Our laboratories measure oxygen in sediment cores with glass microsensors that break at a touch.
We need an oxygen microprofiling stage: a bench stand that lowers one sensor by motor and lets the user place it by hand first.

1. Volume is 100 a year. This is a premium instrument, and repeatability comes before price.
2. Driven depth travel: 100 mm at up to 20 mm/s, in steps down to 10 µm. Position is read to 1 µm or finer, with an error of at most 0.3 % of the move.
3. Upright, the driven axis carries 5 kg (49 N) along its travel, everything that moves included. The sensor clamp carries 0.2 kg.
4. The sensor must not sink when power fails. The drive stops at both ends of travel, and if a limit wire breaks.
5. Hand setting: at least 20 mm to and from the stand, 15 mm sideways and 30 mm vertically, read to 0.1 mm. A further 8 mm vertically is read to 0.02 mm. Horizontal settings hold against a 5 N push.
6. The sensor tilts at least 25 degrees and is still driven along its own axis.
7. Samples stand in front of the bench. The sensor reaches 200 mm past the bench edge, with its tip anywhere from 50 mm below the bench top to 300 mm above it.
8. Bench space is 350 x 350 mm. Set low, the stage stores under a 600 mm shelf. Mass is at most 16 kg, and it must not tip over.
9. Sensors have an 8 mm glass casing and a 2 mm lead. Other shafts of 8 to 12 mm must also fit.
10. Our controller gives one reversible 24 V DC output (2 A limit), 5 V for a quadrature encoder, and two limit inputs that stop the drive when open. Its 6 mm cable ends in a high-density 15-pin D-sub plug and may be snagged with 30 N.
11. Laboratory air; salt-water drips must not damage it.
12. The maker has a general machine shop, and suppliers for sheet metal, casting, moulding, printing, extrusion, grinding, heat treatment, coating, electronics and catalogue parts.

# The design

**What the glass tip demands**

The sensor is light, but any play, drift or sideways motion breaks it. Stiffness, self-locking and straight travel therefore settle most choices. Strength matters in three places: the 49 N on the drive, a hand forcing a knob against its stop, and a stand that reaches over the bench edge.

**Who carries whom**

| Choice | Taken | Alternative | Why it loses |
|---|---|---|---|
| Stand | Column on the plate's corner, head facing away | Column mid-plate, head over the plate | The tip cannot go below the bench top |
| Order of axes | Motor slide carries the hand slides | Hand slides carry the motor slide | Small hand guides would carry over 0.5 kg more and drag the motor cable |
| Tilt | Whole head tilts | Only the clamp tilts | At 30°, a 100 mm stroke drags the tip 100 x sin 30 = 50 mm off its own axis |
| Drive | M6 x 1 screw, bronze nuts | Ball screw, 2 mm lead | Needs a brake; 2,000 counts a turn give only 1 µm |
| Coarse Z | Worm on a rack | Pinion, as on X and Y | Only a friction washer would keep the glass from sinking |

**A stand that reaches past its own feet**

The sensor stands 235 to 260 mm in front of the column. The steel plate, 280 x 280 x 15 mm, weighs about 8.9 kg, and its centre lies 121 mm behind the front feet: 8.9 x 9.81 x 0.121 = 10.6 N m. Upright at full load, with the 4 kg beyond the manipulator and sensor centred on the adapter, the head pulls forward with about 8 N m. An aluminium plate of this size would give 3.6 N m and tip. So would a 200 mm steel plate, at about 3.5 N m.

The column is a 50 x 50 x 6 mm steel angle, 520 mm long, bolted round the plate's corner with three M8 bolts. Its tapped holes at 50 mm pitch set the height, and the 147 mm of vertical travel overlaps each step. The third hole is the lowest usable one, because below it the tilting base meets a column bolt. One finger bolt holds the head. Two 1.5 mm lips astride the column keep it plumb within 0.4/130 rad, or 0.2°.

**Tilting without rocking**

Two plates share a 6 mm hinge pin at the motor end. A slotted link on each side is clamped by a knurled nut. Tilted 30° and run out, about 2.3 kg acts some 130 mm out from the hinge: 2.9 N m. The links work on a 53 mm lever, so each slot must hold 27 N. A disc spring clamps each link's eye with 600 N, so its running clearance cannot let the head rock.

Just past 30° the encoder would hit the column. A stop in the left link ends the swing with 1.8 mm to spare. At the top hole the head clears the column, and the stop can be moved or removed.

**The driven 100 mm**

- **Torque:** M6 in greased bronze (friction 0.1) needs 0.47 mN m per newton. 49 x 0.47 + 6 for sprung nuts and bearings = 29 mN m, against the motor's 32.
- **Speed:** 20 mm/s at 1 mm lead is 1,200 rpm, so the motor drives directly through a bellows coupling.
- **Holding:** the thread locks itself at any friction above about 0.05, so there is no brake.
- **Resolution:** a 500-line encoder gives 2,000 counts a turn, or 0.5 µm.
- **Backlash:** two nuts are sprung apart. Spring and weight press the fixed nut onto the same thread flanks.
- **Thrust:** two flanged bearings sit in one block, with a ground spacer between their inner rings. A third bearing, at the screw's lower end, floats, so the screw is not held lengthwise at both ends.
- **Guidance:** four ball units run on two 160 mm tracks. At full load the overhang makes about 2 N m. With the units 29 mm apart, that is 2/(2 x 0.029) = 34 N each. Set screws push one track in until the play is gone.

The switches trip 1 ± 0.7 mm past each end of the 100 mm, and metal stops follow at 2 mm.

**Hand slides that stay where they are put**

All four hand slides run on size 1 crossed rollers, with gib screws to take out play. Dovetails would need hand fitting and tend to stick and jump. Dowel pairs square the joints from carriage to fine guide.

X and Y have module 0.5 pinions with 17 teeth, 26.7 mm a turn, on two stacked knobs. On X, a 43 N spring washer brakes two faces, whose mean radii add up to 8 mm: 43 x 0.17 x 8 mm / 4.25 mm = 14 N. Tilted, the slides pull with about 3.5 N.

The coarse Z worm moves 1.57 mm a turn. Its 4.1° lead angle locks itself above a friction of about 0.07. A hand's 0.4 N m would push with some 470 N against the stop, so the knob drives through a slip clutch: 31 N x 0.17 x 4.8 mm x 2 faces = 50 mN m. Lifting takes 8. Even at the clutch's upper limit of 85 mN m the push stays near 100 N.

Fine Z is a micrometer head against a return spring. The clamp is a 120° vee with a jaw, levelled by a screw in its heel.

**Cut from stock at 100 a year**

Moulds or dies for so many different small blocks would not pay back. The pockets in side cover, top end plate and carriage get inside corners of 2.2 or 2.7 mm radius, to suit 4 and 5 mm cutters, and guide channels run out at both ends.

| Pieces | Material | Process |
|---|---|---|
| Base plate, column | mild steel S235 | sawn, milled or drilled, painted |
| Tilt plates, spacer, motor slide's body, carriage, adapter, hand slides, sensor clamp, cable clamp | aluminium 6061-T6 | milled, mostly anodised |
| Knobs, lock nuts, thumb nut, sensor shaft | aluminium 6061-T6 | turned; shaft anodised |
| Cable rod | aluminium 6061-T6 | sawn, tapped, anodised |
| Links | stainless steel 304 | laser cut, eye reamed |
| Lead screw; drive nuts | stainless steel 304; phosphor bronze | turned, screw thread rolled |
| Pinions, worm | stainless steel 420 | turned, toothed, hardened, ground |
| Racks | brass C360 | milled |
| Rack shims | stainless steel 430 | laser cut, ground to suit each slide |
| Pivot screws, bearing nut, clutch hub | brass C360 | turned |
| Finger bolt, tilt stop, two spacers | stainless steel 303 | turned; spacers ground |
| Springs for nuts and fine Z | hard-drawn stainless steel wire | wound |
| Limit board | FR4 | etched, soldered |

The X and Y mesh distance strays by ±0.1 mm. Grinding a 0.6 mm shim is cheaper than holding every part in that chain tighter. Grade 430 is magnetic, so a magnetic chuck holds it.

Motor with encoder, coupling, bearings, guides, micrometer, switches, connectors and glass electrode are bought.

**Wires that do not pull on the sensor**

The controller's cable plugs into the slide's fixed body, so only the 2 mm sensor lead follows the carriage. A board under the side cover joins socket, switches and motor ribbon. Motor current uses two 1 A cores each way, to suit the 2 A limit. The switches are normally closed, so a broken core reads as a limit. Three of the cover's five screws stand close to the socket, two below it and one under the upper end of its flange.

At the foot of the cable rod a bar clamps the cable to the base plate. The bar bears on a heel, so its two M4 screws squeeze the cable by 1 mm at most. To hold 30 N at a friction of 0.3 on two faces, it must press with 30 / (2 x 0.3) = 50 N.

**Assembly and service**

The stand and tilting base come first. The motor slide's empty body is screwed on next; carriage, tracks and screw go into it as one unit, and the drive is run in once the motor is fitted. Adapter and hand slides follow, and the sensor goes in last. Regreasing the screw is the main service job: at a friction of 0.15, full load takes 37 mN m, above the motor's continuous rating.

**Check against the brief**

| Need | Verdict |
|---|---|
| 100 a year, premium | Suited to stock machining; not costed |
| 100 mm, 20 mm/s | Met by calculation: 102 mm between switches, 1,200 rpm |
| 10 µm steps, 0.3 % error | 0.5 µm reading met; steps and thread error to be tested |
| 49 N upright | Not yet shown: 29 of 32 mN m with fresh grease leaves only 3 for guide drag and a higher friction than assumed. Motor current to be measured at full load; above 1 A, a stronger motor is needed; high on the column only with the plate clamped down |
| 0.2 kg at the clamp | To be tested, tilted and run out |
| No sinking; limit stops | Screw and worm lock by calculation; stopping at full speed to be tested, with 0.3 mm left at worst |
| Hand travels | Met: 25, 20, 37 and 10 mm; verniers read 0.1 mm, micrometer 0.01 mm |
| 5 N hold | X about 14 N, Y about 10 N by estimate; to be tested |
| Tilt 25° | Range met: 30°; lock grip to be tested |
| Reach and height | Met: 235 mm at least; tip from 77 mm below the bench top to over 400 mm above |
| Bench space, shelf, mass | Met: 291 x 291 mm with bolt heads, 540 mm, 14 kg, or 15.5 kg with the bench clamp |
| No tipping | Clamped down, met upright by calculation, even with the cable snagged: 25 of 30.6 N m. Standing free, met upright under weight alone, and with the cable pulled forward beyond its clamp: 9.2 of 10.6 N m; missed if the cable is pulled upward at full load, or caught above its clamp at full load or high on the column |
| Sensor shafts | Met: 6.5 to 12 mm |
| Controller, 30 N snag | Interface met; about 120 N on the worst M2 screw by estimate, to be tested, as is the cable clamp's grip |
| Salt-water drips | Missed: the guides are open. Guides and small screws are of stainless steel, because plain hardened or blackened steel would rust; only the two stop screws are class 12.9, greased. The guides must still be shielded. Their load ratings and room for the shields are to be checked, then drips tested |

Three limits remain. Tilted and run out, the full 5 kg brings the stand to the point of tipping, so a tilted or high head may carry only the manipulator and sensor. Against tipping, a bought screw clamp with a 100 mm throat, of at most 1.5 kg, is to come in the box; it isn't in the model yet. From the bench's front edge it presses on the plate 40 mm behind the front feet: 500 N adds 500 x 0.04 = 20 N m to the plate's 10.6, but takes up some bench edge. It frees a high, upright head for the full 5 kg; a tilted one keeps its limit, because the links' 27 N allows for the manipulator and sensor only. A 30 N forward pull on the cable at its socket adds 30 x 0.21 = 6 N m at the lowest setting and 17 N m at the highest, so the cable is led off to the rear and clamped at the foot of the cable rod. The user leaves 700 mm between plug and clamp if the head is to reach the highest setting. Beyond the clamp, 38 mm above the bench, the pull adds only 30 x 0.04 = 1.2 N m to the head's 8. An upward pull there still adds 30 x 0.18 = 5.4 N m, and slack caught above the clamp up to 17 N m. Either can tip a fully loaded stand that isn't clamped down; one that is holds 30.6 N m against 8 + 17 = 25. Standing free, the stand thus still misses the brief, and the buyer has yet to be asked whether it may depend on a clamp. The limit switches' post sizes must be checked against their data sheet before boards are ordered.

The model that follows still lacks the shields for the guides. They must follow 102 mm of driven travel and 10 to 37 mm on the hand slides without touching the rails, and they hold up its release.

design.py (build123d, millimetres) builds the pieces and their assembly, and ends with product, the parts list, where each made piece names the folder of its shop programs. Its other words: bodies: what moves as one, the first standing still; joins: how the copies of a body hold; joints: a tree, each at 0 in the pose drawn; after: joints that move first; holds_by: the pair that keeps a setting, or hand, or load; flexible: thin and springy; stops: copies that meet at the end of a range; loops: pins that close a linkage; couples: gears, screws, belts and cables; followers: pushed along until they touch; springs: their two ends; cables: drawn only; order: each copy with the way it comes from, and how far; show: about six seconds of the product at work; comes_out: pulls right out; along: threaded on before the wire is fixed; beside: lies by the product; bends: pressed aside as the other moves; edge: stands at a table's edge; in_place: wound, tied or threaded where it sits; yearly: how many are made in a year; spec: the ratings, loads, sizes and flows of such a product; drives: what moves each axis; tools: tool points with their payload. Part 1 of 4:

FILE: design.py
"""Oxygen microprofiling stage: stand, tilting base, 100 mm motor slide, three-axis hand manipulator and sensor."""

from collections import namedtuple
from functools import cache, wraps
from math import asin, atan2, cos, degrees, hypot, pi, radians, sin, tan

from build123d import *


# ---- Screws: pitch, clearance hole, counterbore, head diameter and key (ISO 261, ISO 273, ISO 4762)
PITCH = {1.6: 0.35, 2: 0.4, 2.5: 0.45, 3: 0.5, 4: 0.7, 5: 0.8, 6: 1.0, 8: 1.25}
CLEAR = {1.6: 1.8, 2: 2.2, 2.5: 2.7, 3: 3.4, 4: 4.5, 5: 5.5, 6: 6.6, 8: 9.0}
CBORE = {1.6: 3.2, 2: 4.1, 2.5: 4.8, 3: 6.0, 4: 7.5}
HEAD = {1.6: (3.0, 1.5), 2: (3.8, 1.5), 2.5: (4.5, 2.0), 3: (5.5, 2.5), 4: (7.0, 3.0)}
SUNK_HEAD = 2.24  # ISO 10642, in diameters
RUN_OUT = 1.6  # pitches of thread past a screw's tip, and of drilled hole past the thread

# ---- Fits and small features
LEAD_IN, KNOB_EDGE = 0.3, 0.6  # chamfers: bores and shaft ends, knurled rims
RUN = 0.03  # running clearance, off the shaft
PRESS, SEAT_FIT, RING_PLAY = 0.015, 0.005, 0.01  # interference of pins and of inner rings (k5); outer rings slide in their bores (H7)
DOWEL_D, DOWEL_L, DOWEL_DEEP = 2.5, 6, 4  # a pair squares each joint from the carriage to the fine guide
RUBBER_FIT = 0.15  # a grommet's wall is squeezed so much
GAP = 0.3  # air between slides
POCKET_R, WIDE_R = 2.2, 2.7  # inside corners, for the 4 and 5 mm cutters
WASHER_T, SQUEEZE = 0.5, 0.3  # a spring washer's gap, and how much higher it is when free
TICK_DEPTH, TICK_LENGTHS = 0.15, (2.0, 2.8, 3.6)  # 1, 5 and 10 mm marks
VERNIER = (10, 0.9)  # divisions and their length: reads to 0.1 mm
FLUTE_DEPTH, FLUTE_PITCH = 0.4, 1.4  # straight knurl

# ---- Stand
FOOT_D, FOOT_H, FOOT_NUT, FOOT_STUD, FOOT_INSET = 25, 17, 3, 12, 19
BASE_L, BASE_T = 280, 15
HANDHOLD, HANDHOLD_R = (95, 25, 8), 10  # under each side of the plate: long, deep, high
BASE_Z = FOOT_H + FOOT_NUT
COLUMN_W, COLUMN_T, COLUMN_L = 50, 6, 520  # square-edged equal angle
COLUMN_HOLES = [20 + 50 * k for k in range(10)]  # M6, in both legs
BOLT_L, FRONT_BOLT, SIDE_BOLTS = 14, 17, (25, 42)  # M8, from the heel
ROD_D, ROD_L, ROD_AT, ROD_THREAD = 12, 400, (222, 254), 14  # cable rod
# A bar clamps the controller's cable to the plate, beside the rod's foot. It bears on its heel and stands clear elsewhere, so its screws squeeze the cable by 1 at most
BAR_AT, BAR_L, BAR_Y, BAR_H, BAR_HEEL, BAR_CLEAR, BAR_GROOVE = (199, 269), 22, (-19, 6), 10, 3, 1.5, 6.1  # BAR_Y: from the cable's axis
BAR_SCREWS, BAR_SCREW_L = [(-5, -11), (5, -11)], 16  # M4
FEET = [(x, y) for x in (FOOT_INSET, BASE_L - FOOT_INSET) for y in (FOOT_INSET, BASE_L - FOOT_INSET)]
COLUMN_AT = Vector(0, -COLUMN_W / 2, BASE_Z)
BASE_AT = COLUMN_AT + (COLUMN_T, COLUMN_T, 0)

# ---- Tilting base: origin on the column's face, at the finger bolt; points are (x, z)
TILT_AT = Vector(0, 0, BASE_Z + COLUMN_HOLES[2])
TILT_L, TILT_W, REAR_T, TILT_GAP, FRONT_T = 130, 65, 6, 12, 8
FRONT_BACK = -REAR_T - TILT_GAP
FRONT_FACE = FRONT_BACK - FRONT_T
HINGE, HINGE_D = (-11, 57.5), 6  # the pin's size
LUG_R, KNUCKLE_R, LUG_W, LUG_PLAY = 5.5, 4.8, 8.5, 0.1
PIVOT = (FRONT_BACK + LUG_R, -57)
STUD, STUD_D, STUD_L, STUD_IN = (FRONT_BACK - FRONT_T / 2, 1), 5, 25, 11
TILT_HOLES = [25 * k for k in range(-2, 3)]  # three mounting positions
LINK_W, LINK_T, LINK_L, LINK_SLOT, LINK_WASHER = 14, 2, 114, (43, 115), 1
LINK_LEAN = degrees(atan2(STUD[0] - PIVOT[0], STUD[1] - PIVOT[1]))
PIVOT_HEAD, PIVOT_CROWN, PIVOT_SLOT = (12, 2.5), (2, 1.2), (1.6, 1.2)  # each: across, high
PIVOT_D, PIVOT_M, PIVOT_THREAD, PIVOT_RELIEF = 6, 5, 8, (3.8, 1.6)  # shoulder, thread, its length and relief
# The link's eye is reamed to the shoulder, and a disc spring under the head clamps it on its nylon washer with 600 N.
# The two eyes grip with 420 N, or 8 N m about the hinge, so the locked head has no play to rock in
PIVOT_SPRING, PIVOT_GAP, PIVOT_WASHER_BORE = (6.2, 12.5, 0.7, 1), 0.8, 6.2  # DIN 2093 A 12.5: bore, outside, thickness, free height; its fitted height
LINK_PLAY = 0.3
PIVOT_SHOULDER, LINK_SLOT_W = LINK_WASHER + LINK_T + PIVOT_GAP, STUD_D + LINK_PLAY
LOCK_D, LOCK_H, LOCK_HUB = 20, 6, (12, 5)
FINGER_D, FINGER_H, FINGER_HOLE = 24, 9, (3.2, 6)  # capstan head
FINGER_M, FINGER_L, FINGER_RELIEF = 6, 13, (4.6, 2)
SPACER_L, SPACER_W, SPACER_T, SPACER_UP = 102, 60, 34, 1
SPACER_WEB, SPACER_SLOT, SPACER_THREAD = 6, 24, 9  # its channel
SPACER_SCREWS = [(0, TILT_HOLES[1]), (0, TILT_HOLES[3])]
COLUMN_LIP, COLUMN_PLAY = 1.5, 0.4  # the rear plate straddles the column, which keeps the head plumb on its one bolt
# A stop clamped in the left link's slot meets the lock nut while the encoder is still 1.8 clear of the column. At the top hole the head
# clears the column: there the stop is slid on or taken out, and the base opens 65 degrees, to the ends of the slots
TILT_RANGE, STOP_FLANGE, STOP_L, STOP_RELIEF, STOP_NUT = 30, (9.5, 0.8), 6, (3.8, 1.6), (8, 2.5)  # pairs: across, high
STUD_ARM, STUD_SWUNG = hypot(STUD[0] - HINGE[0], STUD[1] - HINGE[1]), atan2(STUD[0] - HINGE[0], STUD[1] - HINGE[1]) + radians(TILT_RANGE)
STOP_ALONG = hypot(HINGE[0] + STUD_ARM * sin(STUD_SWUNG) - PIVOT[0], HINGE[1] + STUD_ARM * cos(STUD_SWUNG) - PIVOT[1]) + (LOCK_HUB[0] + STOP_NUT[0]) / 2

# ---- Motor slide: origin on the lead screw's axis, at the tray's lower end
TRAY_L, TRAY_BACK, TRAY_FRONT, TRAY_RIGHT, TRAY_LEFT, SLIDE_LEFT = 170, 12, -10, -33, 30.5, 41
TRAY_FLOOR, TRAY_WALL, TRAY_SHELF, CHANNEL_W, CHANNEL_FLOOR = 5, 27, -5, 22, 8.5
TRAY_LINES, TRAY_LINE_DEPTH = (-5.5, 4.5, 8), 0.5  # grooves along the side
SLIDE_AT = Vector(FRONT_FACE - SPACER_T - TRAY_BACK, 0, 52)
FIX_Y, FIX_ROWS, FIX_USED, FIX_SEAT = 17, (14, 69, 105, 156), (69, 105), 9.2  # M4
END_SCREWS, END_THREAD = [(7.5, -TRAY_WALL), (7.5, TRAY_WALL)], 7
TOP_T, BOTTOM_T, END_CORNER = 8, 4, 1.5
BOTTOM_HOLE, BOTTOM_CBORE = 3.6, (6.5, 1.8)  # wide, so that the bottom plate centres itself on the lead screw with the carriage wound down
TRACK_L, TRACK_H, TRACK_T, TRACK_Z, TRACK_VEE, TRACK_THREAD = 160, 6, 5, 86, 1.2, 3.5
TRACK_HOLES = [20 * k - 70 for k in range(8)]
TRACK_SEATS = {-1: -TRAY_WALL - 3.1, 1: TRAY_WALL + 1.4}  # where the screw heads bear
# Both tracks lie on a ledge. The right one is drawn to its wall. The left one stands off its wall, by more than the +-0.16 that guides, carriage
# and channel stray together; a set screw beside each of its screws pushes it in until the play is gone
TRACK_LEDGE, TRACK_GAP, TRACK_EDGE, PUSH_OFF, PUSH_L = 22.2, 0.3, 0.4, 5, 3
TRAY_WALLS = {-1: -TRAY_WALL, 1: TRAY_WALL + TRACK_GAP}
UNIT_L, UNIT_SIDES, UNIT_T, UNIT_Y, UNIT_Z, UNIT_HOLES, UNIT_THREAD = 26, (14.2, 21.7), 9, 17.2, 14.5, (-7, 7), 6  # ball units
UNIT_SHOULDER, CARRIAGE_DOWELS = 1.5, [(-25, 0), (25, 0)]  # the units bear against a raised band of the carriage
CARRIAGE_L, CARRIAGE_W, CARRIAGE_STRIP, CARRIAGE_SEAM, CARRIAGE_FACE, CARRIAGE_Z = 65, 60, 38.5, 0.3, -13, 96
CARRIAGE_UNDER, CARRIAGE_ROOF, CARRIAGE_TUNNEL, CARRIAGE_HOLES, UNIT_SEAT = -5.5, -9, 24, 25, -10.8
SPARE_ROWS, SPARE_MIDDLE, SPARE_THREAD = (16.5, 17), 14.5, 4.5  # M3 holes in the carriage's face: the outer four (y, z), the blind middle two
STROKE, TRIP_PAST = (-60.5, 39.5), 1  # a switch trips 1 +-0.7 past each end, and the carriage meets an end plate 2 past it
# The switch cam meets each lever at its free end, so its ramps are shallow enough not to wedge it when dry. It presses a lever 1.9, of which 1.1 +-0.5 trips it
CAM_X, CAM_Z, CAM_ANGLE = -6.6, (-7, -3), 35  # its crest, where each ramp trips its switch, and their slope
BOSS_W, BOSS_Z, BOSS_BACK = 21, (-29, -21), 7.5  # nut seat
NUT_D, NUT_L, NUT_FLANGE, NUT_FLATS, NUT_SCREW = 10, 7, (20, 2.5), 14, 7.7  # two nuts, sprung apart against backlash
NUT_BORE, NUT_HOLE = 10.5, 2.6  # the lower nut finds its place on the screw, with the carriage wound up, before it is tightened
NUT_SPRING = (12.4, 0.8, 8)  # outside, wire, fitted length
NUT_SCREW_L, KEEPER_H = 25, 2.2  # lock nuts that hold the spring squeezed until the lead screw is in
SCREW_D, SCREW_END = 6, 1.5
SCREW_TAIL, JOURNAL_D, SCREW_TIP = (3, -3), 4, (3, 158)  # diameters and ends
BLOCK_Z, BLOCK_H, BLOCK_FRONT, BLOCK_SCREW, BLOCK_SEAT = 137, 8, -7, 8, -4.3
THRUST = (4, 9, 4, 10.3, 1)  # F684ZZ: bore, outside, width, flange, flange thickness
STEADY = (3, 7, 3, 8.1, 0.8)  # F683ZZ
RING_T, RACEWAY, TAIL_FLOAT = 0.8, 0.3, 0.2  # the tail bearing's flange stands off its plate, so that end is free along the screw
TAIL_COLLAR = (4.4, TAIL_FLOAT + STEADY[4])  # the inner ring's shoulder: diameter, level
RACE_SPACER = (4.1, 5.6, BLOCK_H - 2 * (THRUST[2] - THRUST[4]))  # takes the nut's pull between the inner rings; ground to match the pair without end play
SHOULDER_Z, RACE_TOP = BLOCK_Z - THRUST[4], BLOCK_Z + BLOCK_H + THRUST[4]
SCREW_RELIEF = (RACE_TOP - 1.6, RACE_TOP - 0.3)  # under the nut's thread
RACE_NUT, RACE_NUT_NOSE, RACE_NUT_EDGES = (8, 4.5), (5.5, 0.8), (0.7, 0.2)  # flats and height; the nose bears on the inner ring
COUPLING_D, COUPLING_L, COUPLING_HUB, COUPLING_Z, COUPLING_SLIT = 16, 18, 4.5, 151.5, 0.6
COUPLING_SCREWS, COUPLING_SEAT = [(5, COUPLING_HUB / 2), (5, COUPLING_L - COUPLING_HUB / 2)], -2
MOTOR_D, MOTOR_L, MOTOR_Z = 26, 48, TRAY_L + TOP_T
MOTOR_PILOT, MOTOR_SHAFT, MOTOR_SCREW, MOTOR_SEAT = (10, 1.5), (4, 15), 8.5, 5  # the face of a 2642 motor
ROTOR = (20, 8, MOTOR_L - 8)  # winding: diameter, from, to
ENCODER_W, ENCODER_NOSE, ENCODER_H = 30, 26, 18.3  # HEDS-5540
ENCODER_SEAM, ENCODER_HOLES = 3, [(-10, 20), (10, 20)]
TIE_ZS, TIE_W, TIE_T = (30, 8), 2.5, 0.8
ADAPTER_L, ADAPTER_T, ADAPTER_SEAT = 65, 7, 4.2

# ---- The slide's wiring, under its side cover
CORE_D, CORE_PITCH, CORES, RIBBON_Y = 0.8, 1, 8, MOTOR_D / 2 + 0.5  # ribbon cable, AWG 28
WIRE_W, WIRE_SLOT, WIRE_WAY, WIRE_END, WIRE_DEEP, GROMMET_WALL = 11, (12, 18), 9, 39.5, 5, 0.8  # its way through the top plate
DUCT_WALL, DUCT_OUTER, DUCT_END, DUCT_BOSS = 1.2, 39.5, 6, 4.8  # the cover's inside
DUCT_PLAY, DUCT_LEAD_IN = 0.2, 0.5  # at each end, between the end plates
DUCT_SCREWS, DUCT_SEAT = [(-2.7, 3), (-2.7, 106)], TRAY_LEFT + 7
# Three more screws take the plug's pull into the tray: two through a thick rear wall just under the socket, one through the front corner above it,
# under the socket's flange. 40 N at the hood's end, forward or back, load none with more than 160 N
REAR_SCREWS, REAR_WALL, REAR_WALL_Z = [(9.2, 123.5), (9.2, 134.5)], 6.4, (120, 139)
PAD_SCREW, PAD_SEAT, SOCKET_SCREW_L = (DUCT_SCREWS[0][0], 166.5), SLIDE_LEFT + 0.5, 14
SOCKET_X, SOCKET_Z, SOCKET_PAD, SOCKET_WINDOW, SOCKET_POSTS, POST_H = 3, 154, (17, 31.6, 4), (11, 19.6), 12.5, 4.8  # D-sub, shell size E
SOCKET_Y = SLIDE_LEFT + SOCKET_PAD[2]
SHELL_BACK, CUP_END, CUP_D, CUP_PITCH = 4.5, 10.2, 1.3, (1.98, 2.29)  # behind the flange; the board ends below the cups, which leaves their wires 4.3 to turn in
CUPS = [(row * CUP_PITCH[0], (k + (0.25 if row else -0.25)) * CUP_PITCH[1]) for row in (-1, 0, 1) for k in range(-2, 3)]
HOOD = [(7.2, 15.6), (22, 15.6), (25, 11), (38, 9.5), (41, 6)]  # the plug: along, half height
HOOD_T, BOOT, MOTOR_CABLE_D = 15, (10, 56), 6
HOOD_FIELD, HOOD_SCREWS, HOOD_SCREW_HEAD = ((21, 31), 14), [(35.5, -6.5), (35.5, 6.5)], (4.4, 1)  # a sunk field (along, width) and the screws that shut the hood
BOARD_W, BOARD_L, BOARD_T, BOARD_X, BOARD_Z, BOARD_SPACER = 15, 132, 1, 3, 14, 1.5
BOARD_HOLES, BOARD_THREAD = [(5, 28), (5, 98)], 4.5  # across, along
BOARD_NOTCH, BOARD_CORNER = (DUCT_SCREWS[1][1] - BOARD_Z, 12, -2.6), 1  # round the cover's boss: along, length, its edge across
BOARD_TONGUE = (0.7, 103)  # beside the cover's rear wall only the upper switch's strip is left: its edge, and where it starts
BOARD_Y = TRAY_LEFT + BOARD_SPACER
SWITCH, SWITCH_X, SWITCH_NOTCH = (13.3, 5.3, 6.5), -5.7, 14.5  # D2HW limit switches, the rounded tips of their leaves toward the cam
# Each switch lies on its side: its two short posts locate it in the board and end 1 above the tray, and its angled terminals are soldered in
SWITCH_POST, SWITCH_POST_X, SWITCH_POSTS, SWITCH_POST_HOLE = (2.6, 1.5), -1.2, (-4.15, 4.15), 2.7
TERMINAL, TERMINAL_X, TERMINALS, TERMINAL_HOLE = (0.5, 0.9, 1.8), 2.3, (-4.06, 0, 4.06), 1.1  # thick, wide, and long past the body
LEVER_TOP, LEVER_TIP, LEVER_W, LEVER_T = -8.7, 5.1, 3.6, 0.15
LEVER_TRIP, LEVER_SWING = 1.1, 0.3  # how far the tip has gone down and forward when the switch trips
SWITCH_ZS = [CARRIAGE_Z + end + ramp + side * (TRIP_PAST + LEVER_TIP + LEVER_SWING) for end, ramp, side in zip(STROKE, CAM_Z, (-1, 1))]
MOTOR_HEADER, SOCKET_HEADER = (8, -1, 56), (10, 0, 76)  # poles, across and along the board
# Pigtail and ribbon pass the upper switch as one bundle: the first core of each (x, y). The pigtail is 80 long, and is plugged in through the window with the cover held off
PIGTAIL_LANE, RIBBON_LANE, BUNDLE_PITCH = (4.6, 33.6), (2.9, 37.9), 0.85
RIBBON_ENTRY, RIBBON_BYPASS = 0.4, 6.6  # its first core's x: out of the top plate, and beside the cups
HEADER_H, HEADER_L, HEADER_PLUG = 2.9, 4.2, 2.5  # JST SH

# ---- Manipulator foot: origin in the middle of the adapter's face
CARRIAGE_AT = SLIDE_AT + (0, 0, CARRIAGE_Z)
FOOT_AT = CARRIAGE_AT + (CARRIAGE_FACE - ADAPTER_T, 0, 0)
SOLE_T, SOLE_L, SOLE_Y, WEB_T, SOLE_SCREWS = 5, 60, (-8, 18), 6, [(-3, -25), (-3, 25)]
WEB_OUTLINE = [(-SOLE_T, SOLE_L / 2), (-48, 12), (-56, 12), (-56, -13), (-40, -13), (-SOLE_T, -SOLE_L / 2)]
SOLE_DOWELS = [(15, -20), (15, 20)]

# ---- Crossed roller ways, size 1, and the gearing that the slides share
WAY_H, WAY_W, WAY_HOLE, WAY_VEE, WAY_SINK, WAY_PITCH = 4, 4.1, 1.8, 1.1, 1.7, 10
WAY_SHORT, WAY_LONG, WAY_Z = 30, 50, 60  # their cages let the rails run 11, 16 and 18.5 out of line, either way
# The inner rails bear on a rib between them, and one outer rail on its wall. Gib screws push the other outer rail in until the play is gone,
# and then its own screws are tightened: through key holes in the X and Z rails, and from behind on the Y guide.
# A rail is screwed down at each of its holes, but for the one that lies over the knobs' shafts
RIB_H, GIB_GAP, GIB_L = 1, 0.1, 2
WAY_OUT, WAY_IN = 11, 2.5  # backs of the outer and inner rails, from the middle
WAY_MID, WAY_FLOOR = (WAY_OUT + WAY_IN) / 2, 3.7  # the floor, from the knobs' axis
OUTER_HOLE, INNER_HOLE, GRIP = WAY_OUT - WAY_HOLE, WAY_IN + WAY_HOLE, 4.5  # GRIP: the metal under the head of an M2x8
MODULE, TEETH, PINION_W, PINION_BORE = 0.5, 17, 3.5, 10  # 26.7 mm a turn
BACKLASH, WORM_BACKLASH = 0.02, 0.04  # off each of the two in mesh; the Z slide's weight keeps the worm on one flank
PINION_R, TOOTH_PITCH = MODULE * TEETH / 2, pi * MODULE
RACK_W, RACK_H, RACK_L, RACK_FIRST, RACK_GAPS, RACK_SCREWS, RACK_PLAY = 4, 5, 48, 1.2, 22, (39, 45), 0.05
RACK_Z = -0.5  # below the middle, clear of the pinion's washer
RACK_BACK = PINION_R - MODULE + RACK_H
# The X and Y racks lie on shims, which set the mesh. The centre distance strays +-0.1, so it is measured on each slide,
# and the shim is ground, to between 0.5 and 0.7, so that 0.03 to 0.05 of backlash is left
SHIM_T, SHIM_W = 0.6, 3.8
RACK_FLOOR = RACK_BACK + SHIM_T
SHAFT_D, SHAFT_FLAT, SLEEVE_D, SLEEVE_BORE, SLEEVE_FLAT, FLAT_L = 3, 1.2, 5, 3.2, 2.2, 8
STOP_SLOT, STOP_FLOOR, Y_STOP_DEEP = 2.7, 0.5, 3.2  # the slots in which the stop screws run

# ---- X and Y slides: origin on the axis of the stacked knobs, level with the X rack; pairs are from and to
KNOB_AT = FOOT_AT + (-54, -6, -4)
X_TRAVEL, Y_RANGE = 25, (-15, 5)
XS_X, XS_LOW, XS_FACE, XS_H, XS_STEP = (-20, 43), (-10, 32), -8, 13, -3  # X slide
XS_WAY, XS_SEAT, XS_SCREWS = 13, -2, [(15, -4.5), (23, -4.5)]  # behind XS_SEAT the lower half is as long as its rail
XS_GIBS, XS_DOWELS = (-8, 13, 33), [(9, -5), (29, -5)]  # the dowels centre the Y shaft in the X pinion
XS_RELIEF = 0.3  # the X slide's underside stands clear of the Y guide, and bears on the bracket alone
XR_X, XR_Z, XR_BACK, XR_LEDGE = (-29, 48.5), (-11, 18), 18, (6.6, 19)  # X rail; the ledge carries the vernier. Its dowels place it, and its end stands clear of the foot's sole
XR_WAY, XR_SCREWS, XR_DOWELS = 3, [(30, 3), (42, 3)], [(2, 11), (44, 11)]
Y_LEVEL, YG_X, YG_Y, YG_H, BRACKET_T, SHELF_T = -29, (-15, 6.5), (-30, 33), 32, 4.5, 5  # Y guide and its bracket
YG_WAY, YG_SCREWS, Y_STOP = 8, (-24, -10), (-11, 10)
YG_GIBS, YG_DOWELS = (-12, 8, 28), [(-26, -40), (4, -22)]
YS_Y, YS_FRONT, YS_BEVEL = (-15, 40), -26, 4  # Y slide
YS_WAY, Y_RACK = 14.5, -13
SCALE_X0, SCALE_Y0 = 7.5, -14
VERNIER_Y0 = SCALE_Y0 + Y_RANGE[1]
BIG_KNOB, BIG_HUB = (29, 9), (12, 7)  # each: across, high
SMALL_KNOB, SMALL_NECK, KNOB_RECESS = (20, 11), (17, 5.6), (16, 0.4)
KNOB_CAP, UNDER_CAP = (15.8, 0.3), 1  # the cap in the dish of the Y and Z knobs; their shafts end so far below the rim
BIG_KNOB_Z = XS_H + 2 * WASHER_T
SMALL_KNOB_Z = BIG_KNOB_Z + BIG_HUB[1] + BIG_KNOB[1] + 0.4
Y_SHAFT_TOP = SMALL_KNOB_Z + SMALL_NECK[1] + SMALL_KNOB[1] - UNDER_CAP
Y_BRAKE = (3.2, 9.5)  # spring and nylon washer under the Y clip: 46 N, which holds the slide against 10 N
CLIP_GROOVE, CLIP_T, CLIP_ROOM = (2.3, 0.7), 0.6, (7.5, 0.8)  # DIN 6799; the Z slide hangs on one, in a recess of the clutch's hub

# ---- Coarse and fine Z: origin at the foot of the Z slide's back
Z_AT = KNOB_AT + (-34, 15, -26)
Z_TRAVEL, FINE_TRAVEL, SCALE_Z0 = 37, 10, 1.5
ZR_BLOCK, ZR_Z, ZR_BLOCK_TOP, ZR_PAD = 8, (-16, 50), 13, -2.5  # Z rail
ZR_WAY, ZR_KEY_HOLE, ZR_BACK, ZR_SCREWS, ZR_SEAT = 14, 20, ZR_PAD + GRIP, (-9.5, -3.5), 0.2
ZR_RIB, ZR_DOWELS = (0, 25), [(-8.5, -11), (8, 5.5)]  # above the rib, the post lies between the inner rails
ZS_L, ZS_W, ZS_DEEP, ZS_NECK, ZS_FRONT = 65, 26, -16.5, 16, -24  # Z slide
ZS_CHANNEL, ZS_WAY, ZS_LEDGE = 8.5, 32.5, ZR_PAD - WAY_H
ZS_GIBS, ZS_DOWELS = (7.5, 32.5, 57.5), [(0, 19), (0, 55)]
Z_LUG = (36, 42)  # on the slide's far edge; it stops against a wing and a shoulder of the rail
WORM_X, WORM_D, WORM_L, WORM_Z = -10, 7, 9, 9  # pitch diameter; 1.57 mm a turn, and it locks itself
WORM_ANGLE = degrees(asin(MODULE / WORM_D))
WORM_LEAD = TOOTH_PITCH / cos(radians(WORM_ANGLE))
Z_RACK_Z, Z_RACK_L, Z_RACK_W, Z_RACK_H, Z_RACK_SCREWS, Z_RACK_GAPS, Z_RACK_FIRST = 1.5, 62, 6, 4, (4, 61), 32, 7.1
Z_RACK_BACK = WORM_X - WORM_D / 2 + MODULE - Z_RACK_H
POST_W, POST_RIB, POST_RIB_Z, POST_SCREWS = 5.5, 4.6, (26, 49), (30, 45)  # carries the Z knob; its rib stands clear of the inner rails
POST_DOWELS = [(0, 35), (0, 40)]  # they take the worm's thrust into the rail
# The worm's upward thrust goes through a steel spacer and a nylon washer into the post's foot. The spacer is ground to leave the end play
WORM_SPACER, END_PLAY = (3.3, POST_W, 1.5), 0.02
POST_Z = WORM_Z + WORM_L + WORM_SPACER[2] + WASHER_T
POST_JOURNAL, WAIST_D = 8, 2.8  # the shaft bears at the post's two ends only
LOWER_BORE = 3.2  # the post is reamed from both ends; its lower half is wider, so that the upper journal passes where the two bores meet
Z_KNOB, Z_KNOB_Z = (20, 10), ZS_L + WASHER_T
Z_SHAFT_TOP = Z_KNOB_Z + Z_KNOB[1] - UNDER_CAP
# The Z knob drives the worm through a slip clutch: a spring washer of 31 N clamps the knob's web between two nylon washers on a hub.
# It slips at 50 mN m (30 to 85), and lifting slide and sensor takes 8. Against a stop the worm thus pushes with 100 N at most, however hard the knob is turned:
# 190 MPa in its neck, 31 MPa on the stop, two thirds of what the clip's groove bears in soft steel
HUB, HUB_SLEEVE, HUB_SET_Z, HUB_SET_L = (14, 5), (6, 9.4), 2.9, 5  # pairs: across, top
CIRCLIP_GROOVE, CIRCLIP_T, CIRCLIP_BACK, CIRCLIP_LUG, CIRCLIP_EYE = (5.7, 0.8), 0.7, 1.3, 2.5, 1.2  # DIN 471, for a 6 mm shaft
CLUTCH_WASHER, CLUTCH_SPRING_T, CLUTCH_ROOMS, KNOB_WEB = (6.2, 13), 0.35, (14.5, 13.5), 1.5  # the rooms: under and over the web
WEB_Z = (HUB[1] + WASHER_T, HUB[1] + WASHER_T + KNOB_WEB)
HUB_CLIP_Z = WEB_Z[1] + 2 * WASHER_T
HUB_GROOVE = [HUB_CLIP_Z + CIRCLIP_T - below for below in (CIRCLIP_GROOVE[1], 0)]
FB_FRONT, FS_Z, FS_W, FS_FRONT = -33, (15, 55), 15, -40.5  # fine guide and fine slide
FB_FLOOR, FB_SCREWS, FB_SEAT, FINE_WAY, FINE_GIBS = -28.5, (12, 48), -25.6, 35, (25, 45)
FINE_SPRING, FINE_SPRING_X, FINE_BORE, PLUG_M, PLUG_L = (4, 0.6), -36.3, (4.5, 24), 5, 4  # 8 to 16 N
MIC_X, MIC_STEM, MIC_SPINDLE, MIC_PITCH, MIC_LAP = -35.5, 8, 5, 0.5, 2  # micrometer head
MIC_SLEEVE, MIC_THIMBLE, MIC_GRIP = (10, 18), (13, 22.5), (14, 9)
MB_FRONT, MB_W, SB_FRONT = -44.5, 14, -41  # micrometer block and spring block
MB_SLIT, MB_SCREW, FLANGE_SCREW = 1, -41.8, 8.6
MB_SEAT, CHEESE_HEAD, CHEESE_SLOT = 1.4, (3.8, 1.3), (0.6, 0.6)  # the block's slotted clamp screw, ISO 1207 M2; pairs: across, high

# ---- Sensor and its clamp, from the same origin
HOLDER_T, HOLDER_SCREWS = 2.5, [(y, z) for z in (19, 52.5) for y in (-4.5, 4.5)]
CLAMP_Z, CLAMP_Y, CLAMP_FACE, CLAMP_WINDOW, VEE_ROOT = (29, 49), (-12.5, 11), -50.5, (7, -45.5, 3), 3.2
CLAMP_MID = sum(CLAMP_Z) / 2
JAW_T, CLAMP_M, CLAMP_STUD = 3, 3, 35
HEEL_Y, HEEL_W, HEEL_H, HEEL_SEAT, HEEL_SCREW = 8, 6, 4, (3.2, 4), 16  # a set screw in the jaw's heel levels it on shafts of 6.5 to 12, and keeps it from turning when open
THUMB, THUMB_HUB = (11, 6), (6, 2)
SENSOR_XY, SENSOR_D, SENSOR_Z, SENSOR_L, SENSOR_CAP = (-55, -8), 12, 28, 84, (17, 21)
CAP_GROOVE, CAP_GROOVES = (0.9, 0.4), [SENSOR_L - 2.5 - 2 * k for k in range(9)]  # width and depth, middles
SENSOR_BORE, LEAD_BORE, LEAD_D = 8.1, 5, 2
GLASS = [(4, 12), (4, -39), (3.2, -43), (2.6, -55), (0.9, -62), (0.5, -90), (0.15, -116)]  # radius, height
JAW_X = SENSOR_XY[0] - SENSOR_D / 2
MOTOR_PLUG_AT, SENSOR_PLUG_AT = Vector(110, 345, 7.5), Vector(20, 340, 6)  # the leads' far ends

# ================================================================ features

OUT = {"+X": Vector(1, 0, 0), "-X": Vector(-1, 0, 0), "+Y": Vector(0, 1, 0), "-Y": Vector(0, -1, 0), "+Z": Vector(0, 0, 1), "-Z": Vector(0, 0, -1)}
CUT = Mode.SUBTRACT
Drilled = namedtuple("Drilled", "at face d depth kind through core_depth flat cbore sink")
Scribed = namedtuple("Scribed", "face start end depth")
_features = []


def piece(build):
    """Builds a piece once, and keeps its holes and engraved lines with it."""

    @cache
    @wraps(build)
    def once(*sizes):
        _features.clear()
        part = build(*sizes)
        part.holes = [f for f in _features if isinstance(f, Drilled)]
        part.lines = [f for f in _features if isinstance(f, Scribed)]
        return part

    return once


def spot(face, level, uv):
    """The point uv (the two other axes, in order) on a face at that level."""
    xyz = list(uv)
    xyz.insert("XYZ".index(face[1]), level)
    return Vector(*xyz)


def seat(origin, face, level, uv):
    """The place of a screw or washer whose z axis stands on that face."""
    return Location(Plane(origin + spot(face, level, uv), z_dir=OUT[face]))


def block(xs, ys, zs, mode=Mode.ADD):
    with Locations(tuple(sum(s) / 2 for s in (xs, ys, zs))):
        Box(*(abs(s[1] - s[0]) for s in (xs, ys, zs)), mode=mode)


def both(width, middle=0):
    return middle - width / 2, middle + width / 2


def across(axis, level):
    """A sketch plane whose coordinates are the two other axes, in order."""
    return {"X": Plane.YZ.offset(level), "Y": Plane.XZ.offset(-level), "Z": Plane.XY.offset(level)}[axis]


def prism(axis, span, outline, radius=0, mode=Mode.ADD):
    """An outline extruded along an axis; radius rounds all its corners, a third figure one of them."""
    with BuildSketch(across(axis, min(span))) as sketch:
        with BuildLine():
            Polyline(*[p[:2] for p in outline], close=True)
        make_face()
        for p in outline:
            if r := p[2] if len(p) > 2 else radius:
                fillet(sketch.vertices().sort_by_distance(p[:2])[0], r)
    extrude(sketch.sketch, abs(span[1] - span[0]), dir=OUT["+" + axis], mode=mode)


def box_outline(us, vs):
    return [(us[0], vs[0]), (us[1], vs[0]), (us[1], vs[1]), (us[0], vs[1])]


def slot(axis, span, start, end, width, mode=CUT):
    with BuildSketch(across(axis, min(span))) as sketch:
        with Locations(((start[0] + end[0]) / 2, (start[1] + end[1]) / 2)):
            SlotCenterToCenter(hypot(end[0] - start[0], end[1] - start[1]), width, rotation=degrees(atan2(end[1] - start[1], end[0] - start[0])))
    extrude(sketch.sketch, abs(span[1] - span[0]), dir=OUT["+" + axis], mode=mode)


def turned(profile, mode=Mode.ADD):
    """A half section (radius, z) revolved about z."""
    with BuildSketch(Plane.XZ) as sketch:
        with BuildLine():
            Polyline(*profile, close=True)
        make_face()
    revolve(sketch.sketch, Axis.Z, mode=mode)


def drill(face, level, spots, d, depth, kind="clear", through=False, flat=False, cbore=None, sink=0):
    """Holes into a face. kind: clear, ream or tap (depth is then the thread's); cbore: diameter, depth; sink: the countersink's diameter."""
    top = -cbore[1] if cbore else 0
    profile = [(0, 0), (cbore[0] / 2, 0), (cbore[0] / 2, top)] if cbore else [(0, 0)]
    profile += [(sink / 2, top), (d / 2, top - (sink - d) / 2)] if sink else [(d / 2, top)]
    profile.append((d / 2, -depth))
    core, core_depth = d, depth
    if kind == "tap" and not through:
        core, core_depth = d - PITCH[d], depth + RUN_OUT * PITCH[d]
        profile += [(core / 2, -depth), (core / 2, -core_depth)]
    profile.append((0, -core_depth - (0 if through or flat else core / 2 * tan(radians(31)))))
    with BuildPart(mode=Mode.PRIVATE) as tool:
        turned(profile)
    with Locations(*[seat(Vector(), face, level, uv) for uv in spots]):
        add(tool.part, mode=CUT)
    _features.extend(Drilled(spot(face, level, uv), face, d, depth, kind, through, core_depth, flat, cbore, sink) for uv in spots)


def bolt_holes(face, level, spots, size, depth, sunk=0):
    """Clearance holes right through, counterbored so deep."""
    drill(face, level, spots, CLEAR[size], depth, through=True, cbore=(CBORE[size], sunk) if sunk else None)


def dowel_holes(face, level, spots, press=False, through=0):
    """Reamed for dowels, which are pressed into one piece and slide into the other."""
    drill(face, level, spots, DOWEL_D - PRESS if press else DOWEL_D + RUN, through or DOWEL_DEEP, "ream", through=bool(through))


def gib_holes(face, level, spots, wall):
    """Tapped through the wall behind the adjustable rail."""
    drill(face, level, spots, 2, wall - GIB_GAP, "tap", through=True)


def scribe(face, level, lines, depth=TICK_DEPTH):
    """Engraved 90 degree grooves, each from one point of a face to another."""
    grooves = []
    for start, end in lines:
        a, b = spot(face, level, start), spot(face, level, end)
        with BuildSketch(Plane(a, x_dir=OUT[face], z_dir=b - a), mode=Mode.PRIVATE) as vee:
            Polygon((-depth, 0), (depth, -2 * depth), (depth, 2 * depth), align=None)
        grooves.append(extrude(vee.sketch, (b - a).length, mode=Mode.PRIVATE))
        _features.append(Scribed(face, a, b, depth))
    add(grooves, mode=CUT)


def ticks(first, count, step, edge, toward, swap=False):
    """The marks of a scale (step 1) or vernier (step 0.9) that run from an edge."""
    marks = [(first + step * k, TICK_LENGTHS[(k % 5 == 0) + (k % 10 == 0)]) for k in range(count + 1)]
    lines = [((at, edge), (at, edge + toward * length)) for at, length in marks]
    return [(a[::-1], b[::-1]) for a, b in lines] if swap else lines


def flute_count(d):
    return 4 * round(pi * d / FLUTE_PITCH / 4)


def flutes(d, zs):
    """A straight knurl."""
    with BuildSketch(Plane.XY.offset(zs[0])) as sketch:
        with PolarLocations(d / 2, flute_count(d), start_angle=180 / flute_count(d)):
            Polygon((-FLUTE_DEPTH, 0), (0.1, -FLUTE_DEPTH - 0.1), (0.1, FLUTE_DEPTH + 0.1), align=None)
    extrude(sketch.sketch, zs[1] - zs[0], dir=(0, 0, 1), mode=CUT)


def grip(d, z0, z1, edge=KNOB_EDGE):
    """The outline of a knob's rim, upward."""
    return [(d / 2 - edge, z0), (d / 2, z0 + edge), (d / 2, z1 - edge), (d / 2 - edge, z1)]


def bore(d, z0, z1, edge=LEAD_IN):
    """The outline of a bore with a lead-in at each end, downward."""
    return [(d / 2 + edge, z1), (d / 2, z1 - edge), (d / 2, z0 + edge), (d / 2 + edge, z0)]


def hexagon(flats, zs, mode=Mode.ADD):
    with BuildSketch(Plane.XY.offset(zs[0])) as sketch:
        RegularPolygon(flats / 2, 6, major_radius=False)
    extrude(sketch.sketch, zs[1] - zs[0], mode=mode)


def pinion_teeth():
    """Involute teeth about z, one of them along +x."""
    base, root, tip = PINION_R * cos(radians(20)), PINION_R - 1.25 * MODULE, PINION_R + MODULE
    involute = lambda r: (r * r / base**2 - 1) ** 0.5 - atan2((r * r - base**2) ** 0.5, base)
    half = lambda r: (TOOTH_PITCH / 2 - BACKLASH) / (2 * PINION_R) + involute(PINION_R) - involute(max(r, base))
    flank = [root, base, (base + PINION_R) / 2, PINION_R, (PINION_R + tip) / 2, tip]
    with BuildSketch(Plane.XY.offset(-PINION_W / 2)) as sketch:
        with BuildLine():
            for k in range(TEETH):
                at = lambda r, side, n=k: (r * cos(2 * pi * n / TEETH + side * half(r)), r * sin(2 * pi * n / TEETH + side * half(r)))
                for side in (-1, 1):
                    Line(at(root, side), at(base, side))
                    Spline(*[at(r, side) for r in flank[1:]])
                RadiusArc(at(tip, 1), at(tip, -1), tip)
                RadiusArc(at(root, -1, k + 1), at(root, 1), root)
        make_face()
    extrude(sketch.sketch, PINION_W, dir=(0, 0, 1))


def gap_outline(stretch, backlash):
    """The gap between two rack or worm teeth: along, and out from the pitch line."""
    half = lambda out: stretch * (TOOTH_PITCH / 4 + backlash / 2 + out * tan(radians(20)))
    return [(side * half(out), out) for side, out in ((-1, -1.25 * MODULE), (1, -1.25 * MODULE), (1, 1.2 * MODULE), (-1, 1.2 * MODULE))]


def rack_gaps(first, count, width, backlash, helix=0):
    """Gaps of a rack along x, with its teeth up and its pitch line on z = 0."""
    stretch, skew = 1 / cos(radians(helix)), tan(radians(helix))
    with BuildSketch(Plane.XZ.offset(width)) as sketch:
        with Locations(*[(first - skew * width + k * TOOTH_PITCH * stretch, 0) for k in range(count)]):
            Polygon(*gap_outline(stretch, backlash), align=None)
    extrude(sketch.sketch, 2 * width * stretch, dir=(skew, 1, 0), mode=CUT)


# ================================================================ stand


@piece
def make_base_plate():
    (left, right), (deep, high) = both(HANDHOLD[0], BASE_L / 2), HANDHOLD[1:]
    with BuildPart() as p:
        block((0, BASE_L), (0, BASE_L), (0, BASE_T))
        for edge, back in ((0, deep), (BASE_L, BASE_L - deep)):
            prism("Z", (0, high), [(left, edge), (right, edge), (right, back, HANDHOLD_R), (left, back, HANDHOLD_R)], mode=CUT)
        drill("-Z", 0, FEET[1:3], 6, FOOT_STUD - FOOT_NUT + RUN_OUT * PITCH[6], "tap")
        drill("-Z", 0, FEET[::3], 6, BASE_T, "tap", through=True)  # behind the column and in the far corner; they also hold the plate on the mill
        drill("-Z", 0, [ROD_AT], CLEAR[6], BASE_T, through=True, sink=6 * SUNK_HEAD)
        drill("+Z", BASE_T, [(BAR_AT[0] + x, BAR_AT[1] + y) for x, y in BAR_SCREWS], 4, BAR_SCREW_L - BAR_H + RUN_OUT * PITCH[4], "tap")
        thread = BOLT_L - COLUMN_T + RUN_OUT * PITCH[8]
        drill("-X", 0, [(FRONT_BOLT - COLUMN_T, BASE_T / 2)], 8, thread, "tap")
        drill("-Y", 0, [(x - COLUMN_T, BASE_T / 2) for x in SIDE_BOLTS], 8, thread, "tap")
    return p.part


@piece
def make_column():
    with BuildPart() as p:
        prism("Z", (0, COLUMN_L), [(0, 0), (COLUMN_W, 0), (COLUMN_W, COLUMN_T), (COLUMN_T, COLUMN_T), (COLUMN_T, COLUMN_W), (0, COLUMN_W)])
        for face, bolts in (("-X", [FRONT_BOLT]), ("-Y", SIDE_BOLTS)):
            drill(face, 0, [(COLUMN_W / 2, z) for z in COLUMN_HOLES], 6, COLUMN_T, "tap", through=True)
            bolt_holes(face, 0, [(u, BASE_T / 2) for u in bolts], 8, COLUMN_T)
    return p.part


@piece
def make_cable_rod():
    with BuildPart() as p:
        turned([(0, 0), (ROD_D / 2, 0), (ROD_D / 2, ROD_L), (0, ROD_L)])
        drill("-Z", 0, [(0, 0)], 6, ROD_THREAD, "tap")
    return p.part


@piece
def make_cable_clamp():
    (heel, lip), half = BAR_Y, BAR_GROOVE / 2
    with BuildPart() as p:
        prism("X", both(BAR_L), [(heel, 0), (heel + BAR_HEEL, 0), (heel + BAR_HEEL, BAR_CLEAR), (-half, BAR_CLEAR), (-half, BAR_GROOVE), (half, BAR_GROOVE),
                                 (half, BAR_CLEAR), (lip, BAR_CLEAR), (lip, BAR_H), (heel, BAR_H)])
        bolt_holes("+Z", BAR_H, BAR_SCREWS, 4, BAR_H - BAR_CLEAR)
    return p.part


# ================================================================ tilting base


def lug(centre, root, ys, radius=LUG_R):
    """A lug from a plate's face at root, round about its pin."""
    x, z = centre
    with BuildSketch(across("Y", min(ys))) as sketch:
        with Locations((x, z)):
            Circle(radius)
        with Locations(((x + root) / 2, z)):
            Rectangle(abs(root - x), 2 * radius)
    extrude(sketch.sketch, abs(ys[1] - ys[0]), dir=(0, 1, 0))


@piece
def make_rear_plate():
    with BuildPart() as p:
        block((-REAR_T, COLUMN_LIP), both(TILT_W), both(TILT_L))
        block((0, COLUMN_LIP), both(COLUMN_W + COLUMN_PLAY), both(TILT_L), CUT)
        for side in (-1, 1):
            ys = (side * TILT_W / 2, side * (TILT_W / 2 - LUG_W))
            lug(HINGE, -REAR_T, ys)
            lug(PIVOT, -REAR_T, ys)
        bolt_holes("-X", -REAR_T, [(0, 0)], 6, REAR_T)
        drill("-Y", -TILT_W / 2, [HINGE], HINGE_D - PRESS, TILT_W, "ream", through=True)
        for face, side in (("-Y", -1), ("+Y", 1)):
            drill(face, side * TILT_W / 2, [PIVOT], PIVOT_M, LUG_W, "tap", through=True)
    return p.part


@piece
def make_front_plate():
    inside = TILT_W / 2 - LUG_W - LUG_PLAY
    with BuildPart() as p:
        block((FRONT_FACE, FRONT_BACK), both(TILT_W), both(TILT_L))
        for side in (-1, 1):
            lug(HINGE, FRONT_BACK, (side * inside, side * (inside - LUG_W)), KNUCKLE_R)
        drill("-Y", -inside, [HINGE], HINGE_D + RUN, 2 * inside, "ream", through=True)
        drill("-X", FRONT_FACE, [(0, z) for z in TILT_HOLES], 4, FRONT_T, "tap", through=True)
        for face, side in (("-Y", -1), ("+Y", 1)):
            drill(face, side * TILT_W / 2, [STUD], STUD_D, STUD_IN + RUN_OUT * PITCH[STUD_D], "tap")
    return p.part


@piece
def make_link():
    with BuildPart() as p:
        with BuildSketch():
            with Locations((LINK_L / 2, 0)):
                SlotCenterToCenter(LINK_L, LINK_W)
            with Locations((sum(LINK_SLOT) / 2, 0)):
                SlotCenterToCenter(LINK_SLOT[1] - LINK_SLOT[0], LINK_SLOT_W, mode=CUT)
        extrude(amount=LINK_T)
        drill("+Z", LINK_T, [(0, 0)], PIVOT_D, LINK_T, "ream", through=True)
    return p.part


def threaded_shank(d, length, relief):
    """The outline of a shank under z = 0, from its chamfered tip up to the relief at the shoulder."""
    edge, (neck, width) = 0.7 * PITCH[d], relief
    return [(0, -length), (d / 2 - edge, -length), (d / 2, edge - length), (d / 2, -width), (neck / 2, -width), (neck / 2, 0)]


@piece
def make_pivot_screw():
    r, shoulder, top = PIVOT_HEAD[0] / 2, (PIVOT_D - RUN) / 2, PIVOT_SHOULDER + PIVOT_HEAD[1]
    with BuildPart() as p:
        turned([*threaded_shank(PIVOT_M, PIVOT_THREAD, PIVOT_RELIEF), (shoulder, 0), (shoulder, PIVOT_SHOULDER), (r, PIVOT_SHOULDER),
                (r, top - PIVOT_CROWN[1]), (r - PIVOT_CROWN[0], top), (0, top)])
        block(both(4 * r), both(PIVOT_SLOT[0]), (top - PIVOT_SLOT[1], top), CUT)
    return p.part


@piece
def make_tilt_stop():
    r, t = STOP_FLANGE[0] / 2, STOP_FLANGE[1]
    with BuildPart() as p:
        turned([*threaded_shank(STUD_D, STOP_L, STOP_RELIEF), (r, 0), (r, t), (0, t)])
    return p.part


def knurled_nut(size, rim, hub):
    top = hub[1] + rim[1]
    turned([(hub[0] / 2, 0), (hub[0] / 2, hub[1]), *grip(rim[0], hub[1], top), *bore(size, 0, top)])
    flutes(rim[0], (hub[1], top))


@piece
def make_lock_nut():
    with BuildPart() as p:
        knurled_nut(STUD_D, (LOCK_D, LOCK_H), LOCK_HUB)
    return p.part


@piece
def make_finger_bolt():
    with BuildPart() as p:
        turned([*threaded_shank(FINGER_M, FINGER_L, FINGER_RELIEF), *grip(FINGER_D, 0, FINGER_H), (0, FINGER_H)])
        flutes(FINGER_D, (0, FINGER_H))
        for face in ("+X", "-X", "+Y", "-Y"):
            drill(face, OUT[face].dot(Vector(1, 1, 0)) * FINGER_D / 2, [(0, FINGER_H / 2)], *FINGER_HOLE)
    return p.part


@piece
def make_spacer():
    rows = [z + SLIDE_AT.Z - TILT_AT.Z for z in FIX_USED]
    with BuildPart() as p:
        block((-SPACER_T, 0), both(SPACER_W), both(SPACER_L, SPACER_UP))
        block((-SPACER_T, -SPACER_WEB), both(SPACER_SLOT), both(SPACER_L, SPACER_UP), CUT)
        bolt_holes("-X", -SPACER_WEB, SPACER_SCREWS, 4, SPACER_WEB)
        drill("-X", -SPACER_T, [(y, z) for y in both(2 * FIX_Y) for z in rows], 4, SPACER_THREAD, "tap")
    return p.part


# ================================================================ motor slide

BOARD_SCREWS = [(BOARD_X + u, BOARD_Z + v) for u, v in BOARD_HOLES]
PUSH_SCREWS = [(0, TRACK_Z + z + PUSH_OFF) for z in TRACK_HOLES]


@piece
def make_tray():
    with BuildPart() as p:
        prism("Z", (0, TRAY_L), [(TRAY_BACK, TRAY_RIGHT), (TRAY_BACK, TRAY_LEFT), (TRAY_SHELF, TRAY_LEFT), (TRAY_SHELF, TRAY_WALLS[1]), (TRAY_FLOOR, TRAY_WALLS[1]), (TRAY_FLOOR, CHANNEL_W / 2),
                                 (CHANNEL_FLOOR, CHANNEL_W / 2), (CHANNEL_FLOOR, -CHANNEL_W / 2), (TRAY_FLOOR, -CHANNEL_W / 2), (TRAY_FLOOR, -TRAY_WALL), (TRAY_SHELF, -TRAY_WALL),
                                 (TRAY_SHELF, -TRAY_LEFT), (TRAY_FRONT, -TRAY_LEFT), (TRAY_FRONT, TRAY_RIGHT)])
        for side in (-1, 1):
            block((TRACK_H / 2, TRAY_FLOOR), (side * TRACK_LEDGE, TRAY_WALLS[side]), (0, TRAY_L))
        bolt_holes("-X", TRAY_FLOOR, [(y, z) for y in both(2 * FIX_Y) for z in FIX_ROWS], 4, TRAY_BACK - TRAY_FLOOR, FIX_SEAT - TRAY_FLOOR)
        drill("-X", CHANNEL_FLOOR, [(y, BLOCK_Z + BLOCK_H / 2) for y in both(2 * BLOCK_SCREW)], 2, TRAY_BACK - CHANNEL_FLOOR, "tap", through=True)
        for face, side, wall in (("-Y", -1, TRAY_RIGHT), ("+Y", 1, TRAY_LEFT)):
            bolt_holes(face, wall, [(0, TRACK_Z + z) for z in TRACK_HOLES], 2, abs(wall - TRAY_WALLS[side]), abs(wall - TRACK_SEATS[side]))
        drill("+Y", TRAY_LEFT, [*DUCT_SCREWS, PAD_SCREW, *PUSH_SCREWS], 2, TRAY_LEFT - TRAY_WALLS[1], "tap", through=True)
        drill("+Y", TRAY_LEFT, REAR_SCREWS, 2, SOCKET_SCREW_L - DUCT_SEAT + TRAY_LEFT + RUN_OUT * PITCH[2], "tap")
        drill("+Y", TRAY_LEFT, BOARD_SCREWS, 2, BOARD_THREAD, "tap")
        drill("-Z", 0, END_SCREWS, 3, END_THREAD, "tap")
        drill("+Z", TRAY_L, END_SCREWS, 3, END_THREAD, "tap")
        scribe("-Y", TRAY_RIGHT, [((x, 0), (x, TRAY_L)) for x in TRAY_LINES], TRAY_LINE_DEPTH)
    return p.part


def end_plate(thickness):
    prism("Z", (0, thickness), box_outline((TRAY_FRONT, TRAY_BACK), (TRAY_RIGHT, SLIDE_LEFT)), END_CORNER)

@piece
def make_top_plate():
    with BuildPart() as p:
        end_plate(TOP_T)
        drill("+Z", TOP_T, END_SCREWS, CLEAR[3], TOP_T, through=True, sink=3 * SUNK_HEAD)
        drill("+Z", TOP_T, [(0, 0)], MOTOR_PILOT[0], TOP_T, "ream", through=True, sink=MOTOR_PILOT[0] + 2 * LEAD_IN)
        bolt_holes("-Z", 0, [(0, y) for y in both(2 * MOTOR_SCREW)], 2, TOP_T, TOP_T - MOTOR_SEAT)
        prism("Z", (0, TOP_T), box_outline(both(WIRE_W), WIRE_SLOT), POCKET_R, CUT)
        prism("Z", (0, WIRE_DEEP), box_outline(both(WIRE_WAY), (WIRE_SLOT[0], WIRE_END)), POCKET_R, CUT)
    return p.part


@piece
def make_bottom_plate():
    with BuildPart() as p:
        end_plate(BOTTOM_T)
        drill("-Z", 0, END_SCREWS, BOTTOM_HOLE, BOTTOM_T, through=True, cbore=BOTTOM_CBORE)
        drill("+Z", BOTTOM_T, [(0, 0)], STEADY[1] + RING_PLAY, BOTTOM_T, "ream", through=True, sink=STEADY[1] + 0.4)
    return p.part


@piece
def make_duct():
    front, back, (low, top) = TRAY_SHELF, TRAY_BACK - DUCT_WALL, (DUCT_PLAY, TRAY_L - DUCT_PLAY)
    nose, boss, corner = front + DUCT_BOSS, both(DUCT_BOSS + 1, DUCT_SCREWS[1][1]), PAD_SCREW[1] - DUCT_BOSS / 2
    with BuildPart() as p:
        prism("Z", (low, top), [(TRAY_BACK, TRAY_LEFT), (TRAY_BACK, SLIDE_LEFT), (TRAY_FRONT, SLIDE_LEFT), (TRAY_FRONT, DUCT_OUTER), (front - DUCT_WALL, DUCT_OUTER), (front - DUCT_WALL, TRAY_LEFT)])
        chamfer(p.edges().filter_by(Axis.X).group_by(Axis.Y)[0], DUCT_LEAD_IN)
        block(both(SOCKET_PAD[0], SOCKET_X), (SLIDE_LEFT, SOCKET_Y), (top - SOCKET_PAD[1], top))
        prism("Y", (TRAY_LEFT, DUCT_OUTER), [
            (front, DUCT_END, POCKET_R), (back, DUCT_END, POCKET_R), (back, REAR_WALL_Z[0], POCKET_R), (REAR_WALL, REAR_WALL_Z[0], 2), (REAR_WALL, REAR_WALL_Z[1], 2), (back, REAR_WALL_Z[1], POCKET_R), (back, top),
            (nose, top), (nose, corner, 2), (front, corner, POCKET_R), (front, boss[1], POCKET_R), (nose, boss[1], 2), (nose, boss[0], 2), (front, boss[0], POCKET_R)], mode=CUT)
        for z in SWITCH_ZS:
            block((front - DUCT_WALL, front), (TRAY_LEFT, DUCT_OUTER), both(SWITCH_NOTCH, z), CUT)
        prism("Y", (DUCT_OUTER, SOCKET_Y), box_outline(both(SOCKET_WINDOW[0], SOCKET_X), both(SOCKET_WINDOW[1], SOCKET_Z)), POCKET_R, CUT)
        drill("+Y", SOCKET_Y, [(SOCKET_X, z) for z in both(2 * SOCKET_POSTS, SOCKET_Z)], 3, SOCKET_Y - DUCT_OUTER, "tap", through=True)
        bolt_holes("+Y", SLIDE_LEFT, DUCT_SCREWS, 2, SLIDE_LEFT - TRAY_LEFT, SLIDE_LEFT - DUCT_SEAT)
        bolt_holes("-Y", TRAY_LEFT, REAR_SCREWS, 2, SLIDE_LEFT - TRAY_LEFT)
        drill("+Y", SLIDE_LEFT, REAR_SCREWS, CBORE[2], SLIDE_LEFT - DUCT_SEAT, flat=True)
        bolt_holes("+Y", SOCKET_Y, [PAD_SCREW], 2, SOCKET_Y - TRAY_LEFT, SOCKET_Y - PAD_SEAT)
    return p.part


UNIT_SCREWS = [(side * UNIT_Y, end * UNIT_Z + z) for side in (-1, 1) for end in (-1, 1) for z in UNIT_HOLES]
ADAPTER_SCREWS = [(-CARRIAGE_HOLES, -CARRIAGE_HOLES), (CARRIAGE_HOLES, CARRIAGE_HOLES)]


@piece
def make_carriage():
    slab, band, length = CARRIAGE_UNDER - CARRIAGE_FACE, CARRIAGE_UNDER + UNIT_SHOULDER, both(CARRIAGE_L)
    lower_ramp, upper_ramp = ([(x, z + side * (LEVER_TOP + LEVER_TRIP - x) / tan(radians(CAM_ANGLE))) for x in (CARRIAGE_ROOF, CAM_X)] for z, side in zip(CAM_Z, (-1, 1)))
    with BuildPart() as p:
        block((CARRIAGE_FACE, CARRIAGE_UNDER), both(CARRIAGE_W), length)
        block((CARRIAGE_UNDER, band), both(2 * UNIT_SIDES[0]), length)
        for shut, open_end in zip(BOSS_Z, length):
            prism("X", (CARRIAGE_ROOF, band), [*[(y, shut, WIDE_R) for y in both(CARRIAGE_TUNNEL)], *[(y, open_end) for y in both(CARRIAGE_TUNNEL)[::-1]]], mode=CUT)
        block((CARRIAGE_FACE, CARRIAGE_ROOF), (CARRIAGE_W / 2, CARRIAGE_STRIP), length)
        prism("Y", (CARRIAGE_W / 2, CARRIAGE_STRIP), lower_ramp + upper_ramp[::-1])
        block((CARRIAGE_UNDER, BOSS_BACK), both(BOSS_W), BOSS_Z)
        drill("-Z", BOSS_Z[0], [(0, 0)], NUT_BORE, BOSS_Z[1] - BOSS_Z[0], through=True, sink=NUT_BORE + 2 * LEAD_IN)
        drill("-Z", BOSS_Z[0], [(0, y) for y in both(2 * NUT_SCREW)], 2, BOSS_Z[1] - BOSS_Z[0], "tap", through=True)
        bolt_holes("-X", CARRIAGE_FACE, UNIT_SCREWS, 2, slab, UNIT_SEAT - CARRIAGE_FACE)
        drill("-X", CARRIAGE_FACE, ADAPTER_SCREWS, 4, slab, "tap", through=True)
        drill("-X", CARRIAGE_FACE, [(y, -z) for y, z in ADAPTER_SCREWS], 6, slab, "tap", through=True)
        drill("-X", CARRIAGE_FACE, [(y, z) for y in both(2 * SPARE_ROWS[0]) for z in both(2 * SPARE_ROWS[1])], 3, slab, "tap", through=True)
        drill("-X", CARRIAGE_FACE, [(y, 0) for y in both(2 * SPARE_MIDDLE)], 3, SPARE_THREAD, "tap")
        dowel_holes("-X", CARRIAGE_FACE, CARRIAGE_DOWELS, press=True)
        scribe("-X", CARRIAGE_FACE, [((CARRIAGE_W / 2, length[0]), (CARRIAGE_W / 2, length[1]))], CARRIAGE_SEAM)
    return p.part
